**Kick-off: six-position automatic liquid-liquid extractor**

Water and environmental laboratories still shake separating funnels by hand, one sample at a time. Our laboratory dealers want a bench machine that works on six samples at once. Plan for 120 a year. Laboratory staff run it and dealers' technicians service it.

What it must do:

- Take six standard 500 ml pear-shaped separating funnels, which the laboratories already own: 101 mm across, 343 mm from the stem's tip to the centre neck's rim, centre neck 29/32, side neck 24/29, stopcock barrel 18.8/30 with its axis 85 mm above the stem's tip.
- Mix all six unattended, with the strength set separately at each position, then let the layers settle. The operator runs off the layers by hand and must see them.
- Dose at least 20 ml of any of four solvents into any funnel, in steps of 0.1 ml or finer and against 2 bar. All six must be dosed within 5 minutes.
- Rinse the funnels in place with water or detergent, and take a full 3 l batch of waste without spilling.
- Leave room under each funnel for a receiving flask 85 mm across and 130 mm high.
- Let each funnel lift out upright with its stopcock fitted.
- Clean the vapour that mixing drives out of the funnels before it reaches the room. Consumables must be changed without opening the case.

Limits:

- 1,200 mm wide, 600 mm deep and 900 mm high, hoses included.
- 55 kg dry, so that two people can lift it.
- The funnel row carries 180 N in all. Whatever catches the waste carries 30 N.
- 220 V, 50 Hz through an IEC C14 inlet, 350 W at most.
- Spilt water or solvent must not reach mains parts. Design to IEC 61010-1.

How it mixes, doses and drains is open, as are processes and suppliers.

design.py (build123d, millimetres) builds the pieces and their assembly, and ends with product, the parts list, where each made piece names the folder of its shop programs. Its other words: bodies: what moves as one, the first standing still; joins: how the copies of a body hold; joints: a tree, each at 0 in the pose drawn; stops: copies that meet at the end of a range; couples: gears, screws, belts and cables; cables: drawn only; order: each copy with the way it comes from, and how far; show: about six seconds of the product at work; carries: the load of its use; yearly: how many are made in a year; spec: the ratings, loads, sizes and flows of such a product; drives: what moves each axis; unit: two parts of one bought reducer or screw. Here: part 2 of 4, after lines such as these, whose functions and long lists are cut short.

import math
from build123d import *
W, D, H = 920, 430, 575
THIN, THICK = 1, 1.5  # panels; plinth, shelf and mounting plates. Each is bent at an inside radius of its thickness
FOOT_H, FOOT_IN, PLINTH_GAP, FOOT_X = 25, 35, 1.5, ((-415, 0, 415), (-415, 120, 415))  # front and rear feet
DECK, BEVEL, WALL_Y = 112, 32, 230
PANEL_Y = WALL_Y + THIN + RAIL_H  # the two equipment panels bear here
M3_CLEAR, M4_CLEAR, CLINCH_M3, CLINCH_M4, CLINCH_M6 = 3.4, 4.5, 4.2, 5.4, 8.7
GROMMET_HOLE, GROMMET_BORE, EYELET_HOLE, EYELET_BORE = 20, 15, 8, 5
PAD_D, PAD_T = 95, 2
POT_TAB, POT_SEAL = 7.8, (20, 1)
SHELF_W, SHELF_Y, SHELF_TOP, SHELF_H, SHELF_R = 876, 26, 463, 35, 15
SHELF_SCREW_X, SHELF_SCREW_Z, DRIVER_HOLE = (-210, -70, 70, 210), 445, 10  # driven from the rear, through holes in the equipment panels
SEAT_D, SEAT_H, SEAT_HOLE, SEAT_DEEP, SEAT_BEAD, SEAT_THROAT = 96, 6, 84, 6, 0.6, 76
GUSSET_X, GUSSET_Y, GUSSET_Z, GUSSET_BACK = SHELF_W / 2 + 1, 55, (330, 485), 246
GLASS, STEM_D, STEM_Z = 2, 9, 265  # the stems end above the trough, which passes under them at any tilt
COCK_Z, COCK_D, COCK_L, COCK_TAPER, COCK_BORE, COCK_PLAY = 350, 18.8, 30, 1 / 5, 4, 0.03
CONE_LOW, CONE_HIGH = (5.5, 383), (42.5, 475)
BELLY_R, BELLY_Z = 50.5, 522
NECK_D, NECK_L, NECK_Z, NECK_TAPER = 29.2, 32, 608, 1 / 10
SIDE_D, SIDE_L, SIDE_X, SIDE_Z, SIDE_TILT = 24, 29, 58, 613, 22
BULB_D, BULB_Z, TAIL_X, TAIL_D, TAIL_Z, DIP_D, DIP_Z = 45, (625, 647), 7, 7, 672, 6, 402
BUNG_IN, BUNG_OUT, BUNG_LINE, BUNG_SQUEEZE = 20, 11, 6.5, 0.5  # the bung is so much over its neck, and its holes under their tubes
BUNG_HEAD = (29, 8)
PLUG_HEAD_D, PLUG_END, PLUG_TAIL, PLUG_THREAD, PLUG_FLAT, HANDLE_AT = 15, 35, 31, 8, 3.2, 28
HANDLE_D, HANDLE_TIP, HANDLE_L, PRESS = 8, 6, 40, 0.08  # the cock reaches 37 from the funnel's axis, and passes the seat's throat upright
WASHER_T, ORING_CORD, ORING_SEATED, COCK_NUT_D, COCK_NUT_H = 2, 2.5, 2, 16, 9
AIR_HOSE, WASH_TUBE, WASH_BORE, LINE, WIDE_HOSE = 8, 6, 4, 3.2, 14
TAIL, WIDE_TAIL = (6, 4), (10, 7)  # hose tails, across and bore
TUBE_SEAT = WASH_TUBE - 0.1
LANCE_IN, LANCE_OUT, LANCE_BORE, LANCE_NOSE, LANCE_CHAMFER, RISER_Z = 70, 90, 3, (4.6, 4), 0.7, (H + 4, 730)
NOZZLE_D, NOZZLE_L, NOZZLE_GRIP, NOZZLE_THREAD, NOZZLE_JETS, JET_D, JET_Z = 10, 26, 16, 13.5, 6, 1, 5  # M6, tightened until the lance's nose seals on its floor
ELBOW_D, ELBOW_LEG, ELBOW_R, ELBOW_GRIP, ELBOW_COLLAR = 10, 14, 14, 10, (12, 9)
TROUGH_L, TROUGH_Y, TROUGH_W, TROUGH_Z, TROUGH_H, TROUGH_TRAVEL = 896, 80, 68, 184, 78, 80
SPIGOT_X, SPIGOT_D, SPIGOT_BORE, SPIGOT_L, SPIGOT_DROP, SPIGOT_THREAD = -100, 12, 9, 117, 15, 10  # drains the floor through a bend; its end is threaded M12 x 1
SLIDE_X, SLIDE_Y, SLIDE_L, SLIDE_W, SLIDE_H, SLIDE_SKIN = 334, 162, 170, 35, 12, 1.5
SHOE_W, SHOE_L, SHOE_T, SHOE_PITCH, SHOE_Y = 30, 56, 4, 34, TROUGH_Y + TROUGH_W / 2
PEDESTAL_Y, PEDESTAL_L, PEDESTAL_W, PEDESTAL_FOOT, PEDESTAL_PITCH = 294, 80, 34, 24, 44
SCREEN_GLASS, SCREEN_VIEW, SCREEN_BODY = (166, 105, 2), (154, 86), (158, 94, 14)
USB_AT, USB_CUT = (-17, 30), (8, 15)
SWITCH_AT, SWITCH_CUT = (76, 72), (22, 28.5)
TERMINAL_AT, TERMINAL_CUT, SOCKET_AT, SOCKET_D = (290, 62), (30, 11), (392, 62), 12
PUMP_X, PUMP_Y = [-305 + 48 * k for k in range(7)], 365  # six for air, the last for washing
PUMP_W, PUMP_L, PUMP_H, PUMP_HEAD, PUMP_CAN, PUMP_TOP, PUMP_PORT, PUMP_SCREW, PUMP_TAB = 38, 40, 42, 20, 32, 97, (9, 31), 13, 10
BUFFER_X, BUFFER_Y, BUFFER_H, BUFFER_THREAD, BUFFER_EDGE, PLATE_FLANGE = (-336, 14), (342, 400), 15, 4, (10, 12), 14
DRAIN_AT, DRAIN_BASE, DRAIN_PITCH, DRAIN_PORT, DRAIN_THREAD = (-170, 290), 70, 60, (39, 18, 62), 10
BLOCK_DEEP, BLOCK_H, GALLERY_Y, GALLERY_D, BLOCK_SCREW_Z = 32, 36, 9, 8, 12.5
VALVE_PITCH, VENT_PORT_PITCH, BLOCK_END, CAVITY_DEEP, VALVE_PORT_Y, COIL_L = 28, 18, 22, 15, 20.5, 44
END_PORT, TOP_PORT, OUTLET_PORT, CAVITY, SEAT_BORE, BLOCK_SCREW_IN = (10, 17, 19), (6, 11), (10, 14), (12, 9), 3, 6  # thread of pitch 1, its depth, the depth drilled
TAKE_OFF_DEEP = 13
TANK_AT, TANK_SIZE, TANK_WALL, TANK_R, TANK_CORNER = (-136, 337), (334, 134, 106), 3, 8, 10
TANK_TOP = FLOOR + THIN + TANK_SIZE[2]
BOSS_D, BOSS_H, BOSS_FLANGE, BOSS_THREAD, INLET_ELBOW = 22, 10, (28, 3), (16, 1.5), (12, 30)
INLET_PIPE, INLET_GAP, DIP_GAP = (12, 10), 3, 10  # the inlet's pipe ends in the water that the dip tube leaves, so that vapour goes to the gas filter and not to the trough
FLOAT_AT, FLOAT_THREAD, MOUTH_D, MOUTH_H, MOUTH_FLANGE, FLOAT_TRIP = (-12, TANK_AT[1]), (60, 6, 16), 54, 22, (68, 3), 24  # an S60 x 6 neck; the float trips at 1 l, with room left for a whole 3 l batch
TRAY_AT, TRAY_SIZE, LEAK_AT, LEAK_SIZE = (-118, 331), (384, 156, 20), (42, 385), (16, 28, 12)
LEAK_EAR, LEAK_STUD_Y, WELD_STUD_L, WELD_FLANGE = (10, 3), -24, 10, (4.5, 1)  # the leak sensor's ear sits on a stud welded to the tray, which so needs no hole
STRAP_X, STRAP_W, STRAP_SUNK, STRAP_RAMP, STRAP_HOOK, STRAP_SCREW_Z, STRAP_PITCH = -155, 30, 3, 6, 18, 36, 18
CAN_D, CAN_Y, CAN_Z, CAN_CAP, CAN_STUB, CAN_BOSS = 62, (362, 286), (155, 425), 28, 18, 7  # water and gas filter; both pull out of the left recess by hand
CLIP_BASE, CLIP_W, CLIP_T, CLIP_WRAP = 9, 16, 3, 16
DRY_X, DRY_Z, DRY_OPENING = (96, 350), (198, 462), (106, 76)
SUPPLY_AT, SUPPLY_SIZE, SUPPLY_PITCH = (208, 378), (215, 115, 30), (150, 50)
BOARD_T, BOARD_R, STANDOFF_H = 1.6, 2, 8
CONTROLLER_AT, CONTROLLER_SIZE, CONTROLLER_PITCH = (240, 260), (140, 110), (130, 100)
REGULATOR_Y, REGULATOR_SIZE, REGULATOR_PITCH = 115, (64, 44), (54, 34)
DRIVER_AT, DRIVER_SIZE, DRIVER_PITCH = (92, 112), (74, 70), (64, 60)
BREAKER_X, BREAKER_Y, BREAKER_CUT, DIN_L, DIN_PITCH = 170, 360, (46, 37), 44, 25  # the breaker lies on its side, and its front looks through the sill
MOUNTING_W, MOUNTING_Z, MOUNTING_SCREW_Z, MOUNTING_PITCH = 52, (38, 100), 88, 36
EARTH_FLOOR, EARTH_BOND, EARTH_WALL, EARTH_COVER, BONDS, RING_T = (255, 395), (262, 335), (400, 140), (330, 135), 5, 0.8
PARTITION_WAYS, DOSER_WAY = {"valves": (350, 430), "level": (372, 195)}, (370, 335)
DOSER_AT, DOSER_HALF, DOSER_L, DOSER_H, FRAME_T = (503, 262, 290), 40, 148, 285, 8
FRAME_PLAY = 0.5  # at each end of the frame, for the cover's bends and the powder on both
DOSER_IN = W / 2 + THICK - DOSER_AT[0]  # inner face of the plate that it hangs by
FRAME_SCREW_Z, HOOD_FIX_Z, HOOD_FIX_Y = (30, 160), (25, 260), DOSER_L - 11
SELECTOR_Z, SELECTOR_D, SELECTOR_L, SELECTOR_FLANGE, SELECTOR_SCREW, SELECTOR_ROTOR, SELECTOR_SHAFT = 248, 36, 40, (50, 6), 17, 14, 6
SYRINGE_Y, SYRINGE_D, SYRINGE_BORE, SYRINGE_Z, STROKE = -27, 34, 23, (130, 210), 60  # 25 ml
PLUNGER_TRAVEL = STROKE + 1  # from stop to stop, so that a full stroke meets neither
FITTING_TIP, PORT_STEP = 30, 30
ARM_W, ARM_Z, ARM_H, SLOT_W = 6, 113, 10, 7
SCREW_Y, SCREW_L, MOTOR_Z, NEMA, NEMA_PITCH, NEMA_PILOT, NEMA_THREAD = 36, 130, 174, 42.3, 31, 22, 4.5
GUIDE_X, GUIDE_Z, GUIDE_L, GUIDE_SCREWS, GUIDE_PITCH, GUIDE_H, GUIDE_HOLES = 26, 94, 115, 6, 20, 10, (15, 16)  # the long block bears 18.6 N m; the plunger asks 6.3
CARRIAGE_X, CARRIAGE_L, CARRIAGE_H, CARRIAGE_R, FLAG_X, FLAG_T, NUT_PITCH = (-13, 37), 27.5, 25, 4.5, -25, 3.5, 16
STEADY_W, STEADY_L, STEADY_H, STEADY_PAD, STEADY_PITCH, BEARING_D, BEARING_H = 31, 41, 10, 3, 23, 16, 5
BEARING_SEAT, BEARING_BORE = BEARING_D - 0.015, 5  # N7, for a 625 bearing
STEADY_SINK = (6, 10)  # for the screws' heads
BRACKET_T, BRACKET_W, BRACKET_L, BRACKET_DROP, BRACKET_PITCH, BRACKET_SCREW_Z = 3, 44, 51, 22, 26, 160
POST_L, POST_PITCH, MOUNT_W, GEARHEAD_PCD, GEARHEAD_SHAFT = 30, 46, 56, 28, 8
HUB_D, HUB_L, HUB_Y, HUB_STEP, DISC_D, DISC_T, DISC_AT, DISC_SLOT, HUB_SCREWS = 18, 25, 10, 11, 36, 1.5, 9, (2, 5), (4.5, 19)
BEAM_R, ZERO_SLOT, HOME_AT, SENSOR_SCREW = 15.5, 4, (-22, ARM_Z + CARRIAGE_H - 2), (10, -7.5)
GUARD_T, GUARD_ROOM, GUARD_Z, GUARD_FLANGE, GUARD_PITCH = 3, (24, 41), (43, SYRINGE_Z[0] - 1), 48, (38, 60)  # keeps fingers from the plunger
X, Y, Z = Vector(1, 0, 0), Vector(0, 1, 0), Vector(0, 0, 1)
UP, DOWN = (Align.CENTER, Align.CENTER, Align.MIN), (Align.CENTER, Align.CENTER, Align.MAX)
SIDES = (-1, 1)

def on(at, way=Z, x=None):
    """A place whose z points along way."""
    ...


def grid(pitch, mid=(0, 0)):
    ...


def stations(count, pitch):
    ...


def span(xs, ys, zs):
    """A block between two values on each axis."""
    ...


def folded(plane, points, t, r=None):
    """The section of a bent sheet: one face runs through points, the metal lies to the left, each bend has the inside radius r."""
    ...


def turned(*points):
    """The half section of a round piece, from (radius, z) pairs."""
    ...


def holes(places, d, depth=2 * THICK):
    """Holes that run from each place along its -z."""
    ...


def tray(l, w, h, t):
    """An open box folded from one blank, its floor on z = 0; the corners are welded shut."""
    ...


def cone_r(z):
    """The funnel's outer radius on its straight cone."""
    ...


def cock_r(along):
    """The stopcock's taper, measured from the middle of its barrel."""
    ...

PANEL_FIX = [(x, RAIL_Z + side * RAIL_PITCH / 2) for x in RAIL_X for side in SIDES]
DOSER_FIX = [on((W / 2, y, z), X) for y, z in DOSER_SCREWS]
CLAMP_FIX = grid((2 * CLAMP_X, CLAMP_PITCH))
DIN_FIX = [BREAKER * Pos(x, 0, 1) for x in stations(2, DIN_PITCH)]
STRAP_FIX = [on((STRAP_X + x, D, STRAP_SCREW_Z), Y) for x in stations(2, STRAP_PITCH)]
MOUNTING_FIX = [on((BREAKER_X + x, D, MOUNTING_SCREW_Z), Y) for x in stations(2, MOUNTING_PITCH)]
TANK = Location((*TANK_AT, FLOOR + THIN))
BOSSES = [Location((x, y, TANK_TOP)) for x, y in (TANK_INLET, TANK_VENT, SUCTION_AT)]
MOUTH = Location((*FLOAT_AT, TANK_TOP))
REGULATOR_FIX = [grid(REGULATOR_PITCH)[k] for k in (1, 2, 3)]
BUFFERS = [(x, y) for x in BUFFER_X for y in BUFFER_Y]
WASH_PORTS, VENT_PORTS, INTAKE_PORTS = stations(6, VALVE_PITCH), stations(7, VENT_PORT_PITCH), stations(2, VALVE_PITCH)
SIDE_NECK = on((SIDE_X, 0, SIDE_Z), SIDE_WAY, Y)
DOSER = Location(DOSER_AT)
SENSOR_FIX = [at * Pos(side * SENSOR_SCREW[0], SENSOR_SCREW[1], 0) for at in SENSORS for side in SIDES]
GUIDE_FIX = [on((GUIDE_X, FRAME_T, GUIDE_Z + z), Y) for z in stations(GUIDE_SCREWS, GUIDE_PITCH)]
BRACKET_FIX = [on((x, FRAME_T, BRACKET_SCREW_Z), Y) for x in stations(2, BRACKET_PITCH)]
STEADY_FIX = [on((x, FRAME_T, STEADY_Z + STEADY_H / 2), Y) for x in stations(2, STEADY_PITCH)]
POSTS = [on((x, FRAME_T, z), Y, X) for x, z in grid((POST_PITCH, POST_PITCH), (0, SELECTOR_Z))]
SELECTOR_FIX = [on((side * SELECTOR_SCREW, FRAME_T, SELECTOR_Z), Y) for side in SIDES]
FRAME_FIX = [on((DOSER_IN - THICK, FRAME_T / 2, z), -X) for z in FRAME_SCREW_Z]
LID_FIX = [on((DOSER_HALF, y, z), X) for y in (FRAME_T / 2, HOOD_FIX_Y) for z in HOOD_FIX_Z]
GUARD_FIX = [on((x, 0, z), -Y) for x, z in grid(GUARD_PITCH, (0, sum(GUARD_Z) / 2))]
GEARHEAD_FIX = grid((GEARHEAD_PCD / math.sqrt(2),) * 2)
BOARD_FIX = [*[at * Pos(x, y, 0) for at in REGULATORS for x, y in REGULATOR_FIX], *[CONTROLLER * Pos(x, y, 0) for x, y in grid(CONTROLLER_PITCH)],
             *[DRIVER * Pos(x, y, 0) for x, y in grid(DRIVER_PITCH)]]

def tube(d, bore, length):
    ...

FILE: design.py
def make_pump_plate():
    """A channel, which sags 0.03 under the seven pumps. Its inner floor is z = 0."""
    (left, right), (front, back) = ((a - edge, b + edge) for (a, b), edge in zip((BUFFER_X, BUFFER_Y), BUFFER_EDGE))
    with BuildPart() as plate:
        extrude(folded(Plane.YZ.offset(left), [(front, PLATE_FLANGE - THICK), (front, -THICK), (back, -THICK), (back, PLATE_FLANGE - THICK)], THICK), right - left, dir=X)
        add(holes([Pos(x, y, 0) for x, y in BUFFERS], M4_CLEAR), mode=Mode.SUBTRACT)
        add(holes([Pos(x, PUMP_Y + side * PUMP_SCREW, 0) for x in PUMP_X for side in SIDES], M3_CLEAR), mode=Mode.SUBTRACT)
    return plate.part


def make_electrics_panel():
    with BuildPart() as panel:
        with BuildSketch(Plane.XZ.offset(-PANEL_Y)):
            with Locations((sum(DRY_X) / 2, sum(DRY_Z) / 2)):
                RectangleRounded(DRY_X[1] - DRY_X[0], DRY_Z[1] - DRY_Z[0], 5)
            with Locations(*PANEL_FIX[4:], *grid(SUPPLY_PITCH, SUPPLY_AT)):
                Circle(M4_CLEAR / 2, mode=Mode.SUBTRACT)
            with Locations(*grid(CONTROLLER_PITCH, CONTROLLER_AT)):
                Circle(CLINCH_M3 / 2, mode=Mode.SUBTRACT)
            with Locations(CONTROLLER_AT):
                RectangleRounded(*DRY_OPENING, 8, mode=Mode.SUBTRACT)
            with Locations((SHELF_SCREW_X[3], SHELF_SCREW_Z)):
                Circle(DRIVER_HOLE / 2, mode=Mode.SUBTRACT)
        extrude(amount=-THICK)
    return panel.part


def make_breaker_mounting():
    back, (low, top) = BREAKER_Y - THICK, MOUNTING_Z
    with BuildPart() as mounting:
        extrude(folded(Plane.YZ.offset(BREAKER_X), [(D - THIN, MOUNTING_SCREW_Z - 6), (D - THIN, top), (back, top), (back, low)], THICK), MOUNTING_W / 2, both=True)
        add(holes(MOUNTING_FIX + DIN_FIX, CLINCH_M3), mode=Mode.SUBTRACT)
    return mounting.part


def make_drip_tray():
    return tray(*TRAY_SIZE, THIN)


def tank_form(wall):
    """The tank's outside, or with a wall its room. The groove over its top and sides stiffens them, and takes the strap."""
    (long, wide, high), groove, flat = TANK_SIZE, STRAP_X - TANK_AT[0], STRAP_W / 2 + 1
    with BuildPart() as form:
        for x, sunk in ((wall - long / 2, 0), (groove - flat - STRAP_RAMP, 0), (groove - flat, STRAP_SUNK), (groove + flat, STRAP_SUNK), (groove + flat + STRAP_RAMP, 0), (long / 2 - wall, 0)):
            with BuildSketch(Plane.YZ.offset(x)):
                with Locations((0, wall)):
                    RectangleRounded(wide - 2 * (wall + sunk), high - 2 * wall - sunk, TANK_CORNER - wall, align=(Align.CENTER, Align.MIN))
        loft(ruled=True)
        fillet([edge for end in (0, -1) for edge in faces().sort_by(Axis.X)[end].edges()], TANK_R - wall)
    return form.part


def make_tank():
    """Rotomoulded. The holes for the neck, through which it is cleaned, and for the three bosses are cut afterwards."""
    local = TANK.inverse()
    with BuildPart() as tank:
        add(tank_form(0))
        add(tank_form(TANK_WALL), mode=Mode.SUBTRACT)
        add(holes([local * MOUTH], MOUTH_D, TANK_WALL) + holes([local * at for at in BOSSES], BOSS_D, TANK_WALL), mode=Mode.SUBTRACT)
    return tank.part


def make_tank_strap():
    """Screwed to the sill; it lies in the tank's groove and hooks over its front."""
    top, front = TANK_TOP - STRAP_SUNK + THICK, TANK_AT[1] - TANK_SIZE[1] / 2 + STRAP_SUNK - 2 * THICK
    with BuildPart() as strap:
        extrude(folded(Plane.YZ.offset(STRAP_X), [(D - THIN, STRAP_SCREW_Z - 6), (D - THIN, top), (front, top), (front, top - STRAP_HOOK)], THICK), STRAP_W / 2, both=True)
        add(holes(STRAP_FIX, CLINCH_M3), mode=Mode.SUBTRACT)
    return strap.part


def manifold(ports, valves):
    """A bar with a gallery along it and M6 ports on top. With valves, each port is fed through an M12 x 1 cavity.

    Without, each port leads to a take-off in front, and bleeds into the gallery; the first station is an M10 x 1 outlet on top and a drain below.
    """
    half, fed = ports[-1] + BLOCK_END, ports if valves else ports[1:]
    with BuildPart() as block:
        Box(2 * half, BLOCK_DEEP, BLOCK_H, align=(Align.CENTER, Align.MIN, Align.CENTER))
        ends, tops = [on((side * half, GALLERY_Y, 0), X * side) for side in SIDES], [on((x, VALVE_PORT_Y, BLOCK_H / 2)) for x in fed]
        fronts = [on((x, BLOCK_DEEP, 0), Y) for x in fed]
        add(holes(ends[:1], GALLERY_D, 2 * half), mode=Mode.SUBTRACT)
        add(holes(ends, END_PORT[0] - 1, END_PORT[2]) + holes(tops, TOP_PORT[0] - 1, BLOCK_H / 2), mode=Mode.SUBTRACT)
        add(holes(ends, *END_PORT[:2]) + holes(tops, *TOP_PORT), mode=Mode.SUBTRACT)  # tapped M10 x 1 and M6
        add(holes(fronts, SEAT_BORE, BLOCK_DEEP - GALLERY_Y), mode=Mode.SUBTRACT)
        if valves:
            add(holes(fronts, CAVITY[0] - 1, CAVITY_DEEP), mode=Mode.SUBTRACT)
            add(holes(fronts, *CAVITY), mode=Mode.SUBTRACT)
        else:
            outlets = [on((ports[0], GALLERY_Y, side * BLOCK_H / 2), Z * side) for side in SIDES]
            add(holes(outlets[:1], OUTLET_PORT[0] - 1, BLOCK_H) + holes(fronts, TOP_PORT[0] - 1, TAKE_OFF_DEEP), mode=Mode.SUBTRACT)
            add(holes(outlets, *OUTLET_PORT) + holes(fronts, *TOP_PORT), mode=Mode.SUBTRACT)
        add(holes([on((side * (half - BLOCK_SCREW_IN), BLOCK_DEEP, -BLOCK_SCREW_Z), Y) for side in SIDES], M3_CLEAR, BLOCK_DEEP), mode=Mode.SUBTRACT)
    return block.part


def make_wash_manifold():
    return manifold(WASH_PORTS, True)


def make_intake_manifold():
    return manifold(INTAKE_PORTS, True)


def make_vent_manifold():
    return manifold(VENT_PORTS, False)


def board(size, screws):
    with BuildPart() as pcb:
        with BuildSketch():
            RectangleRounded(*size, BOARD_R)
            with Locations(*screws):
                Circle(1.6, mode=Mode.SUBTRACT)
        extrude(amount=BOARD_T)
    return pcb.part


def make_controller():
    return board(CONTROLLER_SIZE, grid(CONTROLLER_PITCH))


def make_regulator():
    return board(REGULATOR_SIZE, REGULATOR_FIX)


def make_driver_board():
    return board(DRIVER_SIZE, grid(DRIVER_PITCH))


# ---- At each position
def make_pad():
    with BuildPart() as pad:
        Cylinder(PAD_D / 2, PAD_T, align=UP)
    return pad.part


def make_seat():
    """A rubber ring on the shelf's top (z = 0), with a bead that snaps under the sheet."""
    r, throat = SEAT_HOLE / 2, SEAT_THROAT / 2
    with BuildPart() as seat:
        with BuildSketch(Plane.XZ):
            Polygon((throat, (throat - cone_r(SHELF_TOP)) / (cone_r(1) - cone_r(0))), (throat, -SEAT_DEEP), (r - 1.5, -SEAT_DEEP), (r + SEAT_BEAD, -THICK - 1), (r, -THICK), (r, 0), (SEAT_D / 2, 0),
                    (SEAT_D / 2, SEAT_H), (cone_r(SHELF_TOP + SEAT_H), SEAT_H), align=None)
            fillet(vertices().group_by(Axis.Y)[-1].sort_by(Axis.X)[-1], SEAT_H - 2)
        revolve(axis=Axis.Z)
    return seat.part


PLUG_TAPER = [(cock_r(z) - COCK_PLAY, z) for z in (1 - COCK_L / 2, COCK_L / 2 + 4)]  # fits the 18.8/30 barrel; the nut draws the play out
PLUG_STEM = [(PLUG_THREAD / 2 - 0.8, -PLUG_TAIL), (PLUG_THREAD / 2, 0.8 - PLUG_TAIL), (PLUG_THREAD / 2, PLUG_TAPER[0][1])]
PLUG_HEAD = [(PLUG_HEAD_D / 2, PLUG_TAPER[1][1] + 3), (PLUG_HEAD_D / 2, PLUG_END - 1), (PLUG_HEAD_D / 2 - 1, PLUG_END)]
NUT_CHAMFER, NOZZLE_CHAMFER, NOZZLE_CORE, NOZZLE_ROOM = 0.8, 1, 5, NOZZLE_L - JET_Z + 2
JETS = [Rot(0, 0, 360 * k / NOZZLE_JETS) * on((NOZZLE_D / 2, 0, JET_Z), X) for k in range(NOZZLE_JETS)]


def make_cock_plug():
    with BuildPart() as plug:
        revolve(turned((0, -PLUG_TAIL), *PLUG_STEM, *PLUG_TAPER, *PLUG_HEAD, (0, PLUG_END)), Axis.Z)
        with Locations(on((0, 0, 0), X)):
            Hole(COCK_BORE / 2)
        with Locations(on((0, 0, HANDLE_AT), X)):
            Hole(HANDLE_D / 2)  # the handle lies along the bore, and shows the way
        add(span((-PLUG_THREAD, PLUG_THREAD), (PLUG_FLAT, PLUG_THREAD), (-PLUG_TAIL, PLUG_TAPER[0][1])), mode=Mode.SUBTRACT)  # turns the washer, so that the nut stays set
    return plug.part


def make_cock_handle():
    r, half = (HANDLE_D + PRESS) / 2, HANDLE_L / 2
    with BuildPart() as handle:
        revolve(turned((0, -half), (HANDLE_TIP / 2, -half), (r, -half / 2), (r, half / 2), (HANDLE_TIP / 2, half), (0, half)), Axis.Z)  # its seat is knurled
    return handle.part


def make_cock_washer():  # bought
    with BuildPart() as washer:
        Cylinder(8.5, WASHER_T, align=UP)
        with BuildSketch():
            Circle(PLUG_THREAD / 2 + 0.1)
            with Locations((0, PLUG_FLAT + 0.1)):
                Rectangle(PLUG_THREAD, 2, align=(Align.CENTER, Align.MIN), mode=Mode.SUBTRACT)
        extrude(amount=WASHER_T, mode=Mode.SUBTRACT)
    return washer.part


def make_cock_nut():
    with BuildPart() as nut:
        Cylinder(COCK_NUT_D / 2, COCK_NUT_H, align=UP)  # knurled
        chamfer(edges().filter_by(GeomType.CIRCLE).sort_by(Axis.Z)[-1], NUT_CHAMFER)
        Hole(PLUG_THREAD / 2)  # tapped M8
    return nut.part


def make_nozzle():
    """Closed at its tip (z = 0); six jets throw the wash water at the funnel's wall."""
    r = NOZZLE_D / 2
    with BuildPart() as nozzle:
        revolve(turned((0, 0), (r - NOZZLE_CHAMFER, 0), (r, NOZZLE_CHAMFER), (r, NOZZLE_L), (0, NOZZLE_L)), Axis.Z)
        with Locations((0, 0, NOZZLE_L)):
            CounterBoreHole(LANCE_BORE / 2, NOZZLE_CORE / 2, NOZZLE_GRIP, NOZZLE_ROOM)
            Hole(WASH_TUBE / 2, NOZZLE_THREAD)  # tapped M6
        add(holes(JETS, JET_D, r - 1), mode=Mode.SUBTRACT)
    return nozzle.part


def make_lance():
    (nose, long), r, top = LANCE_NOSE, WASH_TUBE / 2, LANCE_IN + LANCE_OUT
    with BuildPart() as lance:
        revolve(turned((0, 0), (nose / 2, 0), (nose / 2, long), (r, long + LANCE_CHAMFER), (r, top), (0, top)), Axis.Z)  # threaded M6 behind its nose
        Hole(LANCE_BORE / 2)
    return lance.part


def make_riser():
    return tube(WASH_TUBE, WASH_BORE, RISER_Z[1] - RISER_Z[0])


# ---- The dosing box
FRAME_TAPS = [*SENSOR_FIX, *GUIDE_FIX, *BRACKET_FIX, *STEADY_FIX, *POSTS, *GUARD_FIX]
FRAME_EDGE_TAPS = [at * Pos(0, 0, -THICK) for at in FRAME_FIX] + [at * Pos(0, 0, -THIN) for at in LID_FIX[:2]]
TAP_DEEP, EDGE_TAP_DEEP, SHAFT_HOLE = (6, 6.8), (8, 10), 10  # thread and drilled hole


def make_doser_frame():
    with BuildPart() as frame:
        add(span((DOSER_IN, DOSER_HALF - THIN), (0, FRAME_T), (THIN + FRAME_PLAY, DOSER_H - THIN - FRAME_PLAY)))
        chamfer(edges().filter_by(Axis.Y).group_by(Axis.X)[-1], 1)  # clears the cover's bends
        with BuildSketch(Plane.XZ):
            with Locations((0, ARM_Z + (ARM_H - PLUNGER_TRAVEL) / 2)):
                SlotCenterToCenter(PLUNGER_TRAVEL + ARM_H, SLOT_W, rotation=90)  # the plunger's arm runs in it
            with Locations((0, SELECTOR_Z)):
                Circle(SHAFT_HOLE / 2)
        extrude(amount=-FRAME_T, mode=Mode.SUBTRACT)
        add(holes(SELECTOR_FIX, M3_CLEAR, FRAME_T), mode=Mode.SUBTRACT)
        add(holes(FRAME_TAPS, 3, TAP_DEEP[0]) + holes(FRAME_EDGE_TAPS, 3, EDGE_TAP_DEEP[0]), mode=Mode.SUBTRACT)  # tapped M3
        add(holes(FRAME_TAPS, 2.5, TAP_DEEP[1]) + holes(FRAME_EDGE_TAPS, 2.5, EDGE_TAP_DEEP[1]), mode=Mode.SUBTRACT)
    return frame.part


def make_doser_plate():
    out, right, front = DOSER_IN - THICK, DOSER_HALF - THIN, WALL_Y + 2 - DOSER_AT[1]
    with BuildPart() as plate:
        extrude(folded(Plane.XY.offset(2), [(right, HOOD_FIX_Y - 7), (right, DOSER_L), (out, DOSER_L), (out, front)], THICK), DOSER_H - 4, dir=Z)
        add(span((out - 1, 0), (front, GUSSET_BACK + 1 - DOSER_AT[1]), [z - DOSER_AT[2] + 5 * side for z, side in zip(GUSSET_Z, SIDES)]), mode=Mode.SUBTRACT)  # clears the gusset
        local = DOSER.inverse()
        add(holes([local * at * Pos(0, 0, THICK) for at in DOSER_FIX], M4_CLEAR), mode=Mode.SUBTRACT)
        add(holes([local * on((W / 2 + THICK, *DOSER_WAY), X)], GROMMET_HOLE), mode=Mode.SUBTRACT)
        add(holes([local * at for at in BOARD_FIX[-4:]], CLINCH_M3, STANDOFF_H + 1), mode=Mode.SUBTRACT)
        add(holes(FRAME_FIX, M3_CLEAR), mode=Mode.SUBTRACT)
        add(holes(LID_FIX[2:], CLINCH_M3), mode=Mode.SUBTRACT)
    return plate.part


def make_doser_cover():
    with BuildPart() as cover:
        extrude(folded(Plane.XZ, [(DOSER_IN, 0), (DOSER_HALF, 0), (DOSER_HALF, DOSER_H), (DOSER_IN, DOSER_H)], THIN), DOSER_L, dir=Y)
        add(holes(LID_FIX, M3_CLEAR), mode=Mode.SUBTRACT)
    return cover.part


def make_motor_bracket():
    """Takes the plunger's thrust. Its origin is the middle of the NEMA 17 face that bears on it."""
    wall = FRAME_T - SCREW_Y
    with BuildPart() as bracket:
        extrude(folded(Plane.YZ, [(wall + BRACKET_L, 0), (wall, 0), (wall, -BRACKET_DROP)], BRACKET_T), BRACKET_W / 2, both=True)
        Hole(NEMA_PILOT / 2 + 0.2)
        add(holes([on((x, y, 0)) for x, y in grid((NEMA_PITCH, NEMA_PITCH))], M3_CLEAR, BRACKET_T), mode=Mode.SUBTRACT)
        add(holes([on((x, wall, BRACKET_SCREW_Z - MOTOR_Z), -Y) for x in stations(2, BRACKET_PITCH)], M3_CLEAR, BRACKET_T), mode=Mode.SUBTRACT)
    return bracket.part


def make_gearhead_plate():
    with BuildPart() as plate:
        with BuildSketch():
            RectangleRounded(MOUNT_W, MOUNT_W, 5)
            Circle(NEMA_PILOT / 2 + 0.1, mode=Mode.SUBTRACT)
            with Locations(*GEARHEAD_FIX, *grid((POST_PITCH, POST_PITCH))):
                Circle(M3_CLEAR / 2 - 0.1, mode=Mode.SUBTRACT)
        extrude(amount=THICK)
    return plate.part


CARRIAGE_FRONT = FRAME_T + GUIDE_H
CARRIAGE_BACK, ARM_TIP, ARM_ROOT = CARRIAGE_FRONT + CARRIAGE_L, SYRINGE_Y - 5, FRAME_T + 3
CARRIAGE_OUTLINE = [(-ARM_W / 2, ARM_TIP), (ARM_W / 2, ARM_TIP), (ARM_W / 2, CARRIAGE_FRONT, CARRIAGE_R), (CARRIAGE_X[1], CARRIAGE_FRONT), (CARRIAGE_X[1], CARRIAGE_BACK),
                    (CARRIAGE_X[0], CARRIAGE_BACK), (CARRIAGE_X[0], CARRIAGE_FRONT + FLAG_T, CARRIAGE_R), (FLAG_X, CARRIAGE_FRONT + FLAG_T), (FLAG_X, CARRIAGE_FRONT),
                    (-ARM_W / 2, CARRIAGE_FRONT, CARRIAGE_R)]
CARRIAGE_FIX = grid(GUIDE_HOLES, (GUIDE_X, CARRIAGE_H / 2))
NUT_BORE, NUT_FLANGE_T, NUT_HOLE = 10.5, 3.5, 3.5  # for the flanged Tr8 nut, whose four holes are plain
NUT_FIX = [on((x, SCREW_Y, CARRIAGE_H)) for x in stations(2, NUT_PITCH)]


def make_carriage():
    """Joins the guide's block, the lead nut and the plunger; the fin on its left breaks the home sensor's beam."""
    with BuildPart() as carriage:
        with BuildSketch():
            Polygon(*[p[:2] for p in CARRIAGE_OUTLINE], align=None)
            fillet([vertices().sort_by_distance(p[:2])[0] for p in CARRIAGE_OUTLINE if len(p) > 2], CARRIAGE_R)
        extrude(amount=CARRIAGE_H)
        add(span(CARRIAGE_X, (ARM_TIP, ARM_ROOT), (ARM_H, CARRIAGE_H)), mode=Mode.SUBTRACT)
        with Locations((0, SCREW_Y)):
            Hole(NUT_BORE / 2)
        add(holes(NUT_FIX, 3, TAP_DEEP[0]) + holes(NUT_FIX, 2.5, TAP_DEEP[1]), mode=Mode.SUBTRACT)  # tapped M3
        with Locations((0, SYRINGE_Y)):
            Hole(M3_CLEAR / 2)
        add(holes([on((x, CARRIAGE_BACK, z), Y) for x, z in CARRIAGE_FIX], M3_CLEAR, CARRIAGE_L), mode=Mode.SUBTRACT)
    return carriage.part


STEADY_STEP, STEADY_BORE, SEAT_CHAMFER, HUB_CHAMFER = 17, 13, 0.3, 0.5


def make_steady():
    """Holds the bearing at the lead screw's lower end; its pad stops the carriage."""
    with BuildPart() as steady:
        add(span((-STEADY_W / 2, STEADY_W / 2), (0, STEADY_L), (0, STEADY_H)))
        add(span((-STEADY_W / 2, STEADY_W / 2), (0, STEADY_STEP), (STEADY_H, STEADY_H + STEADY_PAD)))
        with Locations((0, SCREW_Y - FRAME_T, STEADY_H)):
            CounterBoreHole(STEADY_BORE / 2, BEARING_SEAT / 2, BEARING_H)
            Cone(BEARING_SEAT / 2, BEARING_SEAT / 2 + SEAT_CHAMFER, SEAT_CHAMFER, align=DOWN, mode=Mode.SUBTRACT)
        with Locations(*[on((x, STEADY_L, STEADY_H / 2), Y) for x in stations(2, STEADY_PITCH)]):
            CounterBoreHole(M3_CLEAR / 2, STEADY_SINK[0] / 2, STEADY_SINK[1])
    return steady.part


def make_plunger_guard():
    """Milled from the rear, and open above, where the syringe's collar covers it."""
    (wide, deep), (low, top), t = GUARD_ROOM, GUARD_Z, GUARD_T
    with BuildPart() as guard:
        add(span((-wide / 2 - t, wide / 2 + t), (-deep - t, 0), (low, top)))
        add(span((-GUARD_FLANGE / 2, GUARD_FLANGE / 2), (-t, 0), (low, top)))
        with BuildSketch(Plane.XZ):
            with Locations((0, low + t)):
                RectangleRounded(wide, 2 * (top - low), 5, align=(Align.CENTER, Align.MIN))
        extrude(amount=deep, mode=Mode.SUBTRACT)
        add(holes([at * Pos(0, 0, t) for at in GUARD_FIX], M3_CLEAR, t), mode=Mode.SUBTRACT)
    return guard.part


def make_coupling():
    """Couples gearhead and valve by a set screw on each shaft's flat; its disc has a slot every 30 degrees, and a wide one that marks the top port."""
    r, low, top, c = HUB_D / 2, DISC_AT, DISC_AT + DISC_T, HUB_CHAMFER
    with BuildPart() as coupling:
        revolve(turned((SELECTOR_SHAFT / 2, 0), (r - c, 0), (r, c), (r, low), (DISC_D / 2, low), (DISC_D / 2, top), (r, top), (r, HUB_L - c), (r - c, HUB_L),
                       (GEARHEAD_SHAFT / 2, HUB_L), (GEARHEAD_SHAFT / 2, HUB_STEP), (SELECTOR_SHAFT / 2, HUB_STEP)), Axis.Z)
        with BuildSketch(Plane.XY.offset(low)):
            with PolarLocations(DISC_D / 2, 360 // PORT_STEP):
                SlotOverall(2 * DISC_SLOT[1], DISC_SLOT[0])
            with Locations((0, -DISC_D / 2)):
                SlotOverall(2 * DISC_SLOT[1], ZERO_SLOT, rotation=90)
        extrude(amount=DISC_T, mode=Mode.SUBTRACT)
        add(holes([on((r, 0, z), X) for z in HUB_SCREWS], 3, r), mode=Mode.SUBTRACT)  # tapped M3
    return coupling.part


# ---- Bought glass
def pear(wall, top):
    """Half the funnel's outline, or with a wall of its room, from the stem up; top closes it."""
    belly, neck = BELLY_R - wall, (NECK_D - NECK_L * NECK_TAPER) / 2 + GLASS - wall
    low, high, stem = (CONE_LOW[0] - wall * 1.5, CONE_LOW[1]), (CONE_HIGH[0] - wall, CONE_HIGH[1]), COCK_BORE / 2 if wall else STEM_D / 2
    with BuildSketch(Plane.XZ) as half:
        with BuildLine():
            Polyline((0, STEM_Z), (stem, STEM_Z), (stem, low[1] - 8), low, high)
            TangentArc(high, (belly, BELLY_Z), tangent=(high[0] - low[0], high[1] - low[1]))
            shoulder = (neck, BELLY_Z + math.sqrt(belly**2 - neck**2))
            RadiusArc((belly, BELLY_Z), shoulder, -belly)
            Polyline(shoulder, (neck, NECK_Z - NECK_L), *top, (0, NECK_Z), (0, STEM_Z))
        make_face()
    return half.sketch


def make_funnel():
    throat = (SIDE_D - SIDE_L * NECK_TAPER) / 2
    with BuildPart() as funnel:
        revolve(pear(0, [(NECK_D / 2 + GLASS, NECK_Z - 4), (NECK_D / 2 + 4, NECK_Z - 2.5), (NECK_D / 2 + 3.5, NECK_Z)]), Axis.Z)
        with Locations(SIDE_NECK):
            Cylinder(SIDE_D / 2 + GLASS, 75, align=DOWN)
            Cylinder(SIDE_D / 2 + 3.5, 3.5, align=DOWN)
        with Locations(on((0, 0, COCK_Z), X, Y)):
            Cone(cock_r(-COCK_L / 2) + 3, cock_r(COCK_L / 2) + 3, COCK_L)
            Cone(cock_r(-COCK_L / 2), cock_r(COCK_L / 2), COCK_L, mode=Mode.SUBTRACT)
        revolve(pear(GLASS, [(NECK_D / 2, NECK_Z)]), Axis.Z, mode=Mode.SUBTRACT)
        with Locations(SIDE_NECK):
            Cone(throat, SIDE_D / 2, SIDE_L, align=DOWN, mode=Mode.SUBTRACT)
            Cylinder(throat - 0.1, 76, align=DOWN, mode=Mode.SUBTRACT)
    return funnel.part


def make_head():
    """A hollow 29/32 stopper. The left tail leads air down the dip tube; the right one returns it to the pump.

    The return's 0.45 kPa lift it with 0.3 N, less than its 0.44 N weight. It has no clip, so that it gives way first if a hose kinks.
    """
    low, (under, top), r = (NECK_D - NECK_L * NECK_TAPER) / 2, BULB_Z, BULB_D / 2
    dip = Vector(TAIL_X, 0, DIP_Z - top)
    with BuildPart() as head:
        with BuildSketch(Plane.XZ):
            Polygon((low - GLASS, NECK_Z - NECK_L), (low, NECK_Z - NECK_L), (NECK_D / 2, NECK_Z), (NECK_D / 2 - 1, NECK_Z + 3), (NECK_D / 2 - 1, under), (r, under), (r, top), (0, top),
                    (0, top - GLASS), (r - GLASS, top - GLASS), (r - GLASS, under + GLASS), (low - GLASS, under + GLASS), align=None)
            fillet(vertices().group_by(Axis.X)[-1], 7)
            fillet([v for v in vertices() if abs(v.X - r + GLASS) < 0.01], 7 - GLASS)
        revolve(axis=Axis.Z)
        with Locations(*[(side * TAIL_X, 0, top - 1) for side in SIDES]):
            Cylinder(TAIL_D / 2, TAIL_Z - top + 1, align=UP)
        with Locations(on((-TAIL_X, 0, top - 0.5), dip)):
            Cylinder(DIP_D / 2, dip.length, align=UP)
            Cylinder(DIP_D / 2 - 1.2, dip.length, align=UP, mode=Mode.SUBTRACT)
        add(holes([on((side * TAIL_X, 0, TAIL_Z)) for side in SIDES], 4, TAIL_Z - top + GLASS + 0.5), mode=Mode.SUBTRACT)
    return head.part


def make_bung():
    r, head, step = (SIDE_D + BUNG_SQUEEZE) / 2, BUNG_HEAD[0] / 2, BUNG_OUT - BUNG_HEAD[1]
    with BuildPart() as bung:
        revolve(turned((0, -BUNG_IN), (r - BUNG_IN * NECK_TAPER / 2, -BUNG_IN), (r, 0), (r, step), (head, step), (head, BUNG_OUT - 1), (head - 1, BUNG_OUT), (0, BUNG_OUT)), Axis.Z)
        Hole((WASH_TUBE - BUNG_SQUEEZE) / 2)
        with Locations((BUNG_LINE, 0)):
            Hole((LINE - BUNG_SQUEEZE) / 2)
    return bung.part


def make_elbow():
    with BuildPart() as elbow:
        with BuildLine(Plane.XZ):
            FilletPolyline((0, 0), (0, ELBOW_LEG + ELBOW_R), (ELBOW_LEG + ELBOW_R, ELBOW_LEG + ELBOW_R), radius=ELBOW_R)
        with BuildSketch():
            Circle(ELBOW_D / 2)
            Circle(TUBE_SEAT / 2, mode=Mode.SUBTRACT)
        sweep()
        with Locations(Location(), on((ELBOW_LEG + ELBOW_R, 0, ELBOW_LEG + ELBOW_R), -X)):
            add(tube(ELBOW_COLLAR[0], TUBE_SEAT, ELBOW_COLLAR[1]))  # the sleeves round the collets
    return elbow.part


def make_oring():
    with BuildPart() as ring:
        Torus((PLUG_THREAD + ORING_CORD) / 2, ORING_CORD / 2)
    return ring.part


# ---- Bought fasteners and fittings
HEADS = {"ISO7045": {3: (5.6, 2.4), 4: (8, 3.1), 6: (12, 4.6)}, "ISO7380": {3: (5.7, 1.65), 4: (7.6, 2.2)}, "ISO4762": {3: (5.5, 3)}}

def make_screw(standard, d, length):
    across, high = HEADS[standard][d]
    r, tip = across / 2, 0.12 * d
    crown = {"ISO7045": [(r, 0.45 * high), (0.6 * r, high)], "ISO7380": [(r, 0.15 * high), (0.85 * r, 0.5 * high), (0.45 * r, high)], "ISO4762": [(r, high - 0.3), (r - 0.25, high)]}[standard]
    with BuildPart() as screw:
        revolve(turned((0, -length), (d / 2 - tip, -length), (d / 2, tip - length), (d / 2, 0), (r, 0), *crown, (0, high)), Axis.Z)
        with BuildSketch(Plane.XY.offset(high)):
            if standard == "ISO7045":
                Rectangle(0.8 * d, 0.2 * d)
                Rectangle(0.2 * d, 0.8 * d)
            else:
                RegularPolygon((0.48 if standard == "ISO4762" else 0.36) * d, 6)
        extrude(amount=-0.55 * high, mode=Mode.SUBTRACT)
    return screw.part


def make_set_screw(length):
    with BuildPart() as screw:
        revolve(turned((0, -length), (1.15, -length), (1.5, 0.35 - length), (1.5, 0), (0, 0)), Axis.Z)
        with BuildSketch():
            RegularPolygon(0.75, 6, major_radius=False)
        extrude(amount=-1.5, mode=Mode.SUBTRACT)
    return screw.part


def make_nut(d, flats, high):
    with BuildPart() as nut:
        with BuildSketch():
            RegularPolygon(flats / 2, 6, major_radius=False)
            Circle(d / 2, mode=Mode.SUBTRACT)
        extrude(amount=high)
    return nut.part


def make_flange_nut():
    with BuildPart() as nut:
        add(make_nut(4, 7, 4.6))
        revolve(turned((2, 0), (5, 0), (5, 0.8), (3.4, 1.5), (2, 1.5)), Axis.Z)
    return nut.part


def make_lock_nut():
    with BuildPart() as nut:
        add(make_nut(3, 5.5, 2.4))
        revolve(turned((1.5, 2.4), (2.6, 2.4), (2.6, 3.6), (2.2, 4), (1.5, 4)), Axis.Z)
    return nut.part


def make_clinch_nut(d, shank, across, high):
    with BuildPart() as nut:
        revolve(turned((d / 2, -0.9), (shank / 2, -0.9), (shank / 2, 0), (across / 2, 0), (across / 2, high), (d / 2, high)), Axis.Z)
    return nut.part


def make_stud():
    with BuildPart() as stud:
        revolve(turned((0, 0), (2, 0), (2, 11.5), (1.55, 12), (0, 12)), Axis.Z)
    return stud.part


def make_weld_stud():
    across, high = WELD_FLANGE
    with BuildPart() as stud:
        revolve(turned((0, 0), (across / 2, 0), (across / 2, high), (1.5, high), (1.5, WELD_STUD_L), (0, WELD_STUD_L)), Axis.Z)
    return stud.part


def make_ring_terminal():
    with BuildPart() as terminal:
        Cylinder(4, RING_T, align=UP)
        add(span((0, 9), (-2, 2), (0, RING_T)))
        with Locations(on((8, 0, 2.4), X)):
            Cylinder(2.4, 10, align=UP)
        Hole(2.15)
    return terminal.part


def make_post():
    with BuildPart() as post:
        with BuildSketch():
            RegularPolygon(2.75, 6, major_radius=False)
        extrude(amount=POST_L)
        Cylinder(1.5, 4, align=DOWN)
        add(holes([Pos(0, 0, POST_L)], 3, 7), mode=Mode.SUBTRACT)
    return post.part


def make_foot():
    with BuildPart() as foot:
        revolve(turned((3.2, 0), (19, 0), (16, FOOT_H), (6.5, FOOT_H), (6.5, 7), (3.2, 7)), Axis.Z)  # a steel washer is moulded in under the screw's head
    return foot.part


def make_buffer():
    with BuildPart() as buffer:
        Cylinder(7.5, BUFFER_H, align=UP)
        add(holes([Pos(0, 0, BUFFER_H), on((0, 0, 0), -Z)], 4, BUFFER_THREAD), mode=Mode.SUBTRACT)
    return buffer.part


def make_grommet(hole, bore, t):
    a, b, c = bore / 2, hole / 2, hole / 2 + 0.06 * hole
    with BuildPart() as grommet:
        revolve(turned((a, 2), (c, 2), (c + 1, 0), (b, 0), (b, -t), (c, -t), (b - 0.3, -t - 2), (a, -t - 2)), Axis.Z)
    return grommet.part


BARB_L, BARB_HEX, TAIL_NECK, OUTLET_NECK, END_NECK = 14, 4, 9, 12, 15
BARB_TIP, BULKHEAD_NECK, UNION_H = BARB_L + BARB_HEX, 10, 16


def barb(d, low, way=1):
    """A hose tail that starts at low."""
    return turned((0, low), (d / 2 - 0.4, low), (d / 2 - 0.4, low + way * (BARB_L - 6)), (d / 2 + 0.2, low + way * (BARB_L - 6)), (d / 2 - 0.5, low + way * BARB_L), (0, low + way * BARB_L))


def make_barb(thread, flats, neck, tail, bore, both=False):
    with BuildPart() as fitting:
        with BuildSketch():
            RegularPolygon(flats / 2, 6, major_radius=False)
        extrude(amount=BARB_HEX)
        Cylinder(thread / 2, neck, align=DOWN)
        revolve(barb(tail, BARB_HEX), Axis.Z)
        if both:
            revolve(barb(tail, -neck, -1), Axis.Z)
        Hole(bore / 2)
    return fitting.part


def cap_nut(hose, low):
    """The end of a fitting, from low up: a nut that clamps the hose on a nipple."""
    r, top = hose / 2, low + BARB_L
    return turned((0, low), (r + 1, low), (r + 1, low + 3), (r + 2, low + 3), (r + 2, top - 1), (r + 1, top), (r, top), (r, top - 2), (0, top - 2))


def make_tube_fitting(thread, flats, neck, hose=WASH_TUBE, bore=3):
    """For hoses under a pump's pressure."""
    with BuildPart() as fitting:
        with BuildSketch():
            RegularPolygon(flats / 2, 6, major_radius=False)
        extrude(amount=BARB_HEX)
        Cylinder(thread / 2, neck, align=DOWN)
        revolve(cap_nut(hose, BARB_HEX), Axis.Z)
        Hole(bore / 2)
    return fitting.part


DRAIN_NECK, DRAIN_BORE, WIDE_BORE = 8, 4, 8


def make_spigot_fitting():
    """Screwed on the spigot, until its seal meets the tube's end at z = 0."""
    with BuildPart() as fitting:
        with BuildSketch(Plane.XY.offset(-SPIGOT_THREAD)):
            RegularPolygon(8.5, 6, major_radius=False)
        extrude(amount=SPIGOT_THREAD + BARB_HEX)
        revolve(cap_nut(WIDE_HOSE, BARB_HEX), Axis.Z)
        Hole(WIDE_BORE / 2)
        add(holes([on((0, 0, -SPIGOT_THREAD), -Z)], SPIGOT_D, SPIGOT_THREAD), mode=Mode.SUBTRACT)
    return fitting.part


def make_tank_boss():
    """Spun into its hole until the flange melts on to the tank's top (z = 0)."""
    r, pilot, (flange, t) = BOSS_THREAD[0] / 2, BOSS_D / 2 - 0.1, BOSS_FLANGE
    with BuildPart() as boss:
        revolve(turned((r, -TANK_WALL), (pilot, -TANK_WALL), (pilot, 0), (flange / 2, 0), (flange / 2, t), (BOSS_D / 2, t), (BOSS_D / 2, BOSS_H), (r, BOSS_H)), Axis.Z)
    return boss.part


def make_tank_neck():
    """Spun in like the bosses."""
    r, pilot, (flange, t) = FLOAT_THREAD[0] / 2, MOUTH_D / 2 - 0.1, MOUTH_FLANGE
    with BuildPart() as neck:
        revolve(turned((pilot - 3, -TANK_WALL), (pilot, -TANK_WALL), (pilot, 0), (flange / 2, 0), (flange / 2, t), (r, t), (r, MOUTH_H), (pilot - 3, MOUTH_H)), Axis.Z)
    return neck.part


def make_inlet_elbow():
    high, reach = INLET_ELBOW
    side, drop = on((0, 0, high), Y), TANK_SIZE[2] + BOSS_H - TANK_WALL - INLET_GAP
    with BuildPart() as elbow:
        Cylinder(10, 2 * high - 2, align=UP)
        Cylinder(BOSS_THREAD[0] / 2, BOSS_H, align=DOWN)
        Cylinder(INLET_PIPE[0] / 2, drop, align=DOWN)
        with Locations(side):
            Cylinder(WIDE_HOSE / 2, reach - BARB_L, align=UP)
            add(revolve(cap_nut(WIDE_HOSE, reach - BARB_L), Axis.Z, mode=Mode.PRIVATE))
        add(holes([side * Pos(0, 0, reach)], WIDE_BORE, reach) + holes([on((0, 0, -drop), -Z)], INLET_PIPE[1], drop + high + WIDE_BORE / 2 + 1), mode=Mode.SUBTRACT)
    return elbow.part


def make_dip_tube():
    with BuildPart() as dip:
        add(make_tube_fitting(BOSS_THREAD[0], 19, BOSS_H, AIR_HOSE, DRAIN_BORE))
        Cylinder(3, TANK_SIZE[2] + BOSS_H - TANK_WALL - DIP_GAP, align=DOWN)
        Hole(DRAIN_BORE / 2)
    return dip.part


def make_union():
    with BuildPart() as union:
        with BuildSketch():
            RegularPolygon(8, 6, major_radius=False)
        extrude(amount=BARB_HEX)
        revolve(turned((0, -UNION_H), (6, -UNION_H), (6, UNION_H - 4), (4.5, UNION_H - 4), (4.5, UNION_H - 2), (6, UNION_H - 2), (6, UNION_H), (0, UNION_H)), Axis.Z)
        Hole(WASH_BORE / 2)
        add(holes([Pos(0, 0, UNION_H), on((0, 0, -UNION_H), -Z)], TUBE_SEAT, UNION_H + H - RISER_Z[0]), mode=Mode.SUBTRACT)
    return union.part


def make_end_plug():
    with BuildPart() as plug:
        revolve(turned((0, -END_NECK), (5, -END_NECK), (5, 0), (7, 0), (7, 3), (0, 3)), Axis.Z)
        with BuildSketch(Plane.XY.offset(3)):
            RegularPolygon(2.5, 6, major_radius=False)
        extrude(amount=-5, mode=Mode.SUBTRACT)
    return plug.part


CHECK_H = 24


def make_check_valve():
    with BuildPart() as valve:
        revolve(turned((0, -6), (3, -6), (3, 0), (5, 0), (7.5, 4), (7.5, CHECK_H - 3), (5, CHECK_H), (0, CHECK_H)), Axis.Z)
        revolve(barb(6, CHECK_H), Axis.Z)
        Hole(1.5)
    return valve.part


FITTING_THREAD, FITTING_IN = 6.35, 5  # 1/4-28 flat-bottom port


def make_fitting():
    with BuildPart() as fitting:
        Cylinder(FITTING_THREAD / 2, FITTING_IN, align=DOWN)
        with BuildSketch():
            RegularPolygon(4, 8)
        extrude(amount=FITTING_TIP - SELECTOR_D / 2)
        Hole(LINE / 2 + 0.05)
    return fitting.part


# ---- Bought units on the outside
POT_BUSH, POT_LEN, KNOB_D, KNOB_H, KNOB_DEEP, KNOB_SHELL = 7, 20, 20, 17, 15, 9


def make_pot_body():
    with BuildPart() as body:
        Cylinder(8.25, 8.5, align=DOWN)
        Cylinder(POT_BUSH / 2, 7, align=UP)
        add(span((-7.5, 7.5), (-12, 0), (-3, -1.5)))
        with Locations(*[(x, -14, -2.25) for x in stations(3, 5)]):
            Box(1.6, 7, 0.5)  # solder lugs
        with Locations((POT_TAB, 0, 0)):
            Box(0.8, 2.2, 2 * THIN)  # locating tab
        add(holes([Pos(0, 0, 7)], 6.1, 9), mode=Mode.SUBTRACT)
    return body.part


def make_pot_shaft():
    with BuildPart() as shaft:
        with Locations((0, 0, POT_LEN)):
            Cylinder(3, POT_LEN + 1.8, align=DOWN)
        add(span((-4, 4), (1.5, 4), (POT_LEN - 10, POT_LEN)), mode=Mode.SUBTRACT)
    return shaft.part


def make_knob():
    with BuildPart() as knob:
        revolve(turned((0, 0), (KNOB_D / 2 - 1, 0), (KNOB_D / 2 - 1, KNOB_SHELL), (KNOB_D / 2, KNOB_SHELL), (KNOB_D / 2, KNOB_H - 1), (KNOB_D / 2 - 0.8, KNOB_H), (0, KNOB_H)), Axis.Z)
        with Locations((0, 0, KNOB_SHELL + 1)):
            with PolarLocations(KNOB_D / 2 + 0.7, 18, 10):
                Cylinder(1.2, KNOB_H, align=UP, mode=Mode.SUBTRACT)
        Cylinder(7, 4, align=UP, mode=Mode.SUBTRACT)  # covers the nut
        with BuildSketch():
            Circle(3)
            with Locations((0, 4.5)):
                Rectangle(6, 6, mode=Mode.SUBTRACT)
        extrude(amount=KNOB_DEEP, mode=Mode.SUBTRACT)
        Cylinder(3.1, KNOB_DEEP - 9.5, align=UP, mode=Mode.SUBTRACT)
        add(span((-0.6, 0.6), (2, 8), (KNOB_H - 0.4, KNOB_H)), mode=Mode.SUBTRACT)  # pointer
    return knob.part


def make_knob_skirt():
    r = KNOB_D / 2
    with BuildPart() as skirt:
        revolve(turned((r - 1, 0), (r + 2, 0), (r + 2, 1.5), (r + 0.3, 3), (r + 0.3, KNOB_SHELL), (r - 1, KNOB_SHELL)), Axis.Z)
    return skirt.part


def snaps(half, wide):
    """Two barbs that spring out behind a 1 mm panel, on the x faces of a snap-in part."""
    with BuildPart() as barbs:
        with BuildSketch(Plane.XZ):
            for side in SIDES:
                Polygon(*[(side * (half - 0.5), -THIN), (side * (half + 0.6), -THIN), (side * (half - 0.5), -7)][::-side], align=None)
        extrude(amount=wide / 2, both=True)
    return barbs.part


SWITCH_TABS, SWITCH_DEEP, ROCKER_PIVOT, ROCKER_TILT = grid((10, 11), (5, 0)), 17, 1.1, 8
BEZEL, BOOT_BEAD, BOOT_H = (31, 25), (0.7, 0.6), 7  # the bead's width and height; the boot's inner height


def make_switch_housing():
    wide, long = SWITCH_CUT
    with BuildPart() as housing:
        with BuildSketch():
            RectangleRounded(*BEZEL, 1)
        extrude(amount=2.2)
        with BuildSketch():
            RectangleRounded(*BEZEL, 1)
            RectangleRounded(*[size - 2 * BOOT_BEAD[0] for size in BEZEL], 1, mode=Mode.SUBTRACT)
        extrude(amount=BOOT_BEAD[1], mode=Mode.SUBTRACT)  # the boot's bead grips in here
        Box(long - 0.3, wide - 0.3, SWITCH_DEEP, align=DOWN)
        add(snaps(long / 2, 8))
        with Locations(*[(x, y, -SWITCH_DEEP) for x, y in SWITCH_TABS]):
            Box(0.8, 6.3, 9, align=DOWN)
        add(span((-13.2, 13.2), (-10.1, 10.1), (-4.5, 3)), mode=Mode.SUBTRACT)
        with Locations(on((0, 0, ROCKER_PIVOT), Y)):
            Cylinder(0.65, wide - 0.6, mode=Mode.SUBTRACT)
    return housing.part


def make_rocker():
    with BuildPart() as rocker:
        with BuildSketch(Plane.XZ):
            Circle(13)
            Polygon((0, 1.4), (-13, 3.2), (-13, -2), (13, -2), (13, 3.2), align=None, mode=Mode.INTERSECT)
        extrude(amount=10, both=True)
        with Locations(on((0, 0, 0), Y)):
            Cylinder(0.6, SWITCH_CUT[0] - 0.9)
    return rocker.part


def make_rocker_boot():
    """Soft enough to switch through; its bead grips behind the bezel's edge and seals on the panel."""
    (long, wide), (grip, bead) = BEZEL, BOOT_BEAD
    with BuildPart() as boot:
        with BuildSketch():
            RectangleRounded(long + 2, wide + 2, 2)
        extrude(amount=BOOT_H + 1)
        with BuildSketch():
            RectangleRounded(long - 2 * grip, wide - 2 * grip, 1)
        extrude(amount=bead, mode=Mode.SUBTRACT)
        with BuildSketch(Plane.XY.offset(bead)):
            RectangleRounded(long, wide, 1)
        extrude(amount=BOOT_H - bead, mode=Mode.SUBTRACT)
    return boot.part


def make_terminal():
    long, high = TERMINAL_CUT
    with BuildPart() as terminal:
        Box(long + 4, high + 4, 7, align=UP)
        Box(long - 0.3, high - 0.3, 12, align=DOWN)
        add(snaps(long / 2, 6))
        with Locations(*[(x, 0, 7) for x in stations(5, 5.08)]):
            Box(3.6, 5, 5, align=DOWN, mode=Mode.SUBTRACT)
        with Locations(*[(x, 0, -12) for x in stations(5, 5.08)]):
            Box(1, 2.8, 6, align=DOWN)
    return terminal.part


def make_socket():
    with BuildPart() as socket:
        revolve(turned((0, -14), (SOCKET_D / 2, -14), (SOCKET_D / 2, 0), (8, 0), (8, 2), (7, 3), (2.9, 3), (2.9, -8), (1.2, -8), (1.2, 0), (0, 0)), Axis.Z)
        with Locations(*[(x, 0, -14) for x in stations(2, 6)]):
            Box(0.5, 2.5, 6, align=DOWN)
    return socket.part


def make_usb_socket():
    with BuildPart() as socket:
        Box(USB_CUT[1] + 3, USB_CUT[0] + 3, 1, align=UP)
        Box(USB_CUT[1] - 0.2, USB_CUT[0] - 0.2, 18, align=DOWN)
        add(snaps(USB_CUT[1] / 2, 4))
        add(span((-6.2, 6.2), (-2.5, 2.5), (-9, 1)), mode=Mode.SUBTRACT)  # USB type A
        add(span((-5.5, 5.5), (0.2, 2), (-9, 0)))
    return socket.part


def make_screen_body():
    with BuildPart() as body:
        with BuildSketch():
            RectangleRounded(*SCREEN_GLASS[:2], 2)
            Rectangle(*SCREEN_VIEW, mode=Mode.SUBTRACT)
        extrude(amount=SCREEN_GLASS[2])
        with BuildSketch():
            RectangleRounded(*SCREEN_BODY[:2], 1)
        extrude(amount=-SCREEN_BODY[2])
        add(holes([on((x, y, -SCREEN_BODY[2]), -Z) for x, y in CLAMP_FIX], 3, 7), mode=Mode.SUBTRACT)
        with Locations(*[(x, 20, -SCREEN_BODY[2]) for x in (0, 25)]):
            Box(13, 6, 6, align=DOWN)  # keyed sockets: supply with serial line, and USB
    return body.part


def make_screen_glass():
    with BuildPart() as glass:
        Box(*SCREEN_VIEW, SCREEN_GLASS[2], align=UP)
    return glass.part


def make_slide_outer():
    half, lug = SLIDE_W / 2, SLIDE_L - TROUGH_TRAVEL - 6
    with BuildPart() as outer:
        add(span((-half, half), (0, SLIDE_L + 1.5), (0, SLIDE_H - 1.5)))
        add(span((1.5 - half, half - 1.5), (0, SLIDE_L), (SLIDE_SKIN, SLIDE_H - 3)), mode=Mode.SUBTRACT)
        add(span((-13.5, 13.5), (0, SLIDE_L), (SLIDE_SKIN, SLIDE_H)), mode=Mode.SUBTRACT)
        add(span((4, 7), (lug - 3, lug), (0, 4.5)))  # stops it when drawn out; the end wall, when pushed in
        add(holes([on((0, PEDESTAL_Y - SLIDE_Y + y, SLIDE_SKIN)) for y in stations(2, PEDESTAL_PITCH)], M3_CLEAR), mode=Mode.SUBTRACT)
    return outer.part


def make_slide_inner():
    half = SLIDE_W / 2 - 1.55
    with BuildPart() as inner:
        add(span((-13, 13), (0, SLIDE_L), (2, SLIDE_H)))
        add(span((-half, half), (0, SLIDE_L), (SLIDE_SKIN + 0.05, SLIDE_H - 3.05)))
        add(span((-11.8, 11.8), (0, SLIDE_L), (0, SLIDE_H - SLIDE_SKIN)), mode=Mode.SUBTRACT)
        add(span((4, 7), (SLIDE_L - 6, SLIDE_L), (2, SLIDE_H)))
        add(holes([on((0, SHOE_Y - SLIDE_Y + TROUGH_TRAVEL + y, SLIDE_H)) for y in stations(2, SHOE_PITCH)], M3_CLEAR), mode=Mode.SUBTRACT)
    return inner.part


def make_canister():
    with BuildPart() as canister:
        with Locations((0, 0, CAN_CAP)):
            add(tube(CAN_D, CAN_D - 5, CAN_Z[1] - CAN_Z[0] - 2 * CAN_CAP))
    return canister.part


def canister_cap(boss, bore):
    r = CAN_D / 2 + 1
    with BuildPart() as cap:
        with BuildSketch(Plane.XZ):
            Polygon((bore / 2, -boss), (8, -boss), (8, 0), (r, 0), (r, CAN_CAP), (r - 3.5, CAN_CAP), (r - 3.5, 12), (r - 12, 3), (bore / 2, 3), align=None)
            fillet(vertices().sort_by_distance((r, 0))[0], 12)
        revolve(axis=Axis.Z)
    return cap.part


def make_water_cap():
    return canister_cap(CAN_BOSS, DRAIN_THREAD)


def make_gas_cap():
    with BuildPart() as cap:
        add(canister_cap(CAN_STUB - BARB_L, WIDE_TAIL[1]))
        revolve(barb(WIDE_TAIL[0], BARB_L - CAN_STUB, -1), Axis.Z)
        Hole(WIDE_TAIL[1] / 2)
    return cap.part


def make_clip():
    r, mid = CAN_D / 2, CLIP_BASE + CAN_D / 2
    with BuildPart() as clip:
        with BuildSketch(Plane.XZ):
            with Locations((0, mid)):
                Circle(r + CLIP_T)
            Rectangle(20, CLIP_BASE + 4, align=(Align.CENTER, Align.MIN))
            with Locations((0, mid)):
                Circle(r, mode=Mode.SUBTRACT)
            with Locations((0, mid + CLIP_WRAP)):
                Rectangle(2 * CAN_D, CAN_D, align=(Align.CENTER, Align.MIN), mode=Mode.SUBTRACT)
        extrude(amount=CLIP_W / 2, both=True)
        with Locations((0, 0, 2 * CLIP_BASE)):
            CounterBoreHole(M4_CLEAR / 2, 4.5, 2 * CLIP_BASE - 3)
    return clip.part


# ---- Bought units inside
def make_pump_case():
    with BuildPart() as case:
        Box(PUMP_W, PUMP_L, PUMP_H, align=UP)
        fillet(edges().filter_by(Axis.Z).group_by(Axis.Y)[0], 5)
        Cylinder(PUMP_CAN / 2, PUMP_TOP, align=UP)
        with Locations(*[(side * PUMP_TAB, 0, PUMP_TOP) for side in SIDES]):
            Box(0.6, 3, 5, align=UP)  # motor tabs
        revolve(turned((0, 9), (15, 9), (15, PUMP_H - 6), (1.55, PUMP_H - 6), (1.55, PUMP_H + 4), (12.5, PUMP_H + 4), (12.5, PUMP_TOP - 8), (1.55, PUMP_TOP - 8), (1.55, PUMP_TOP - 2), (0, PUMP_TOP - 2)),
                Axis.Z, mode=Mode.SUBTRACT)
        add(holes([on((0, side * PUMP_SCREW, 0), -Z) for side in SIDES], 3, 7), mode=Mode.SUBTRACT)
    return case.part


def make_pump_head():
    front = PUMP_L / 2 + PUMP_HEAD
    with BuildPart() as head:
        add(span((-PUMP_W / 2, PUMP_W / 2), (PUMP_L / 2, front), (2, PUMP_H - 2)))
        fillet(edges().filter_by(Axis.Y), 3)
        with Locations(*[on((x, front, z), Y) for x, z in grid((29, 29), (0, PUMP_H / 2))]):
            Cylinder(2.8, 2.2, align=UP)  # its four screws
        ports = [on((side * PUMP_PORT[0], PUMP_PORT[1], PUMP_H - 2)) for side in SIDES]
        add(holes(ports, *TOP_PORT), mode=Mode.SUBTRACT)
        add(holes(ports, 3, PUMP_H / 2), mode=Mode.SUBTRACT)
        add(holes([on((0, PUMP_L / 2 + 2, PUMP_H / 2), -Y)], 26, 9), mode=Mode.SUBTRACT)  # the chamber before the diaphragm
    return head.part
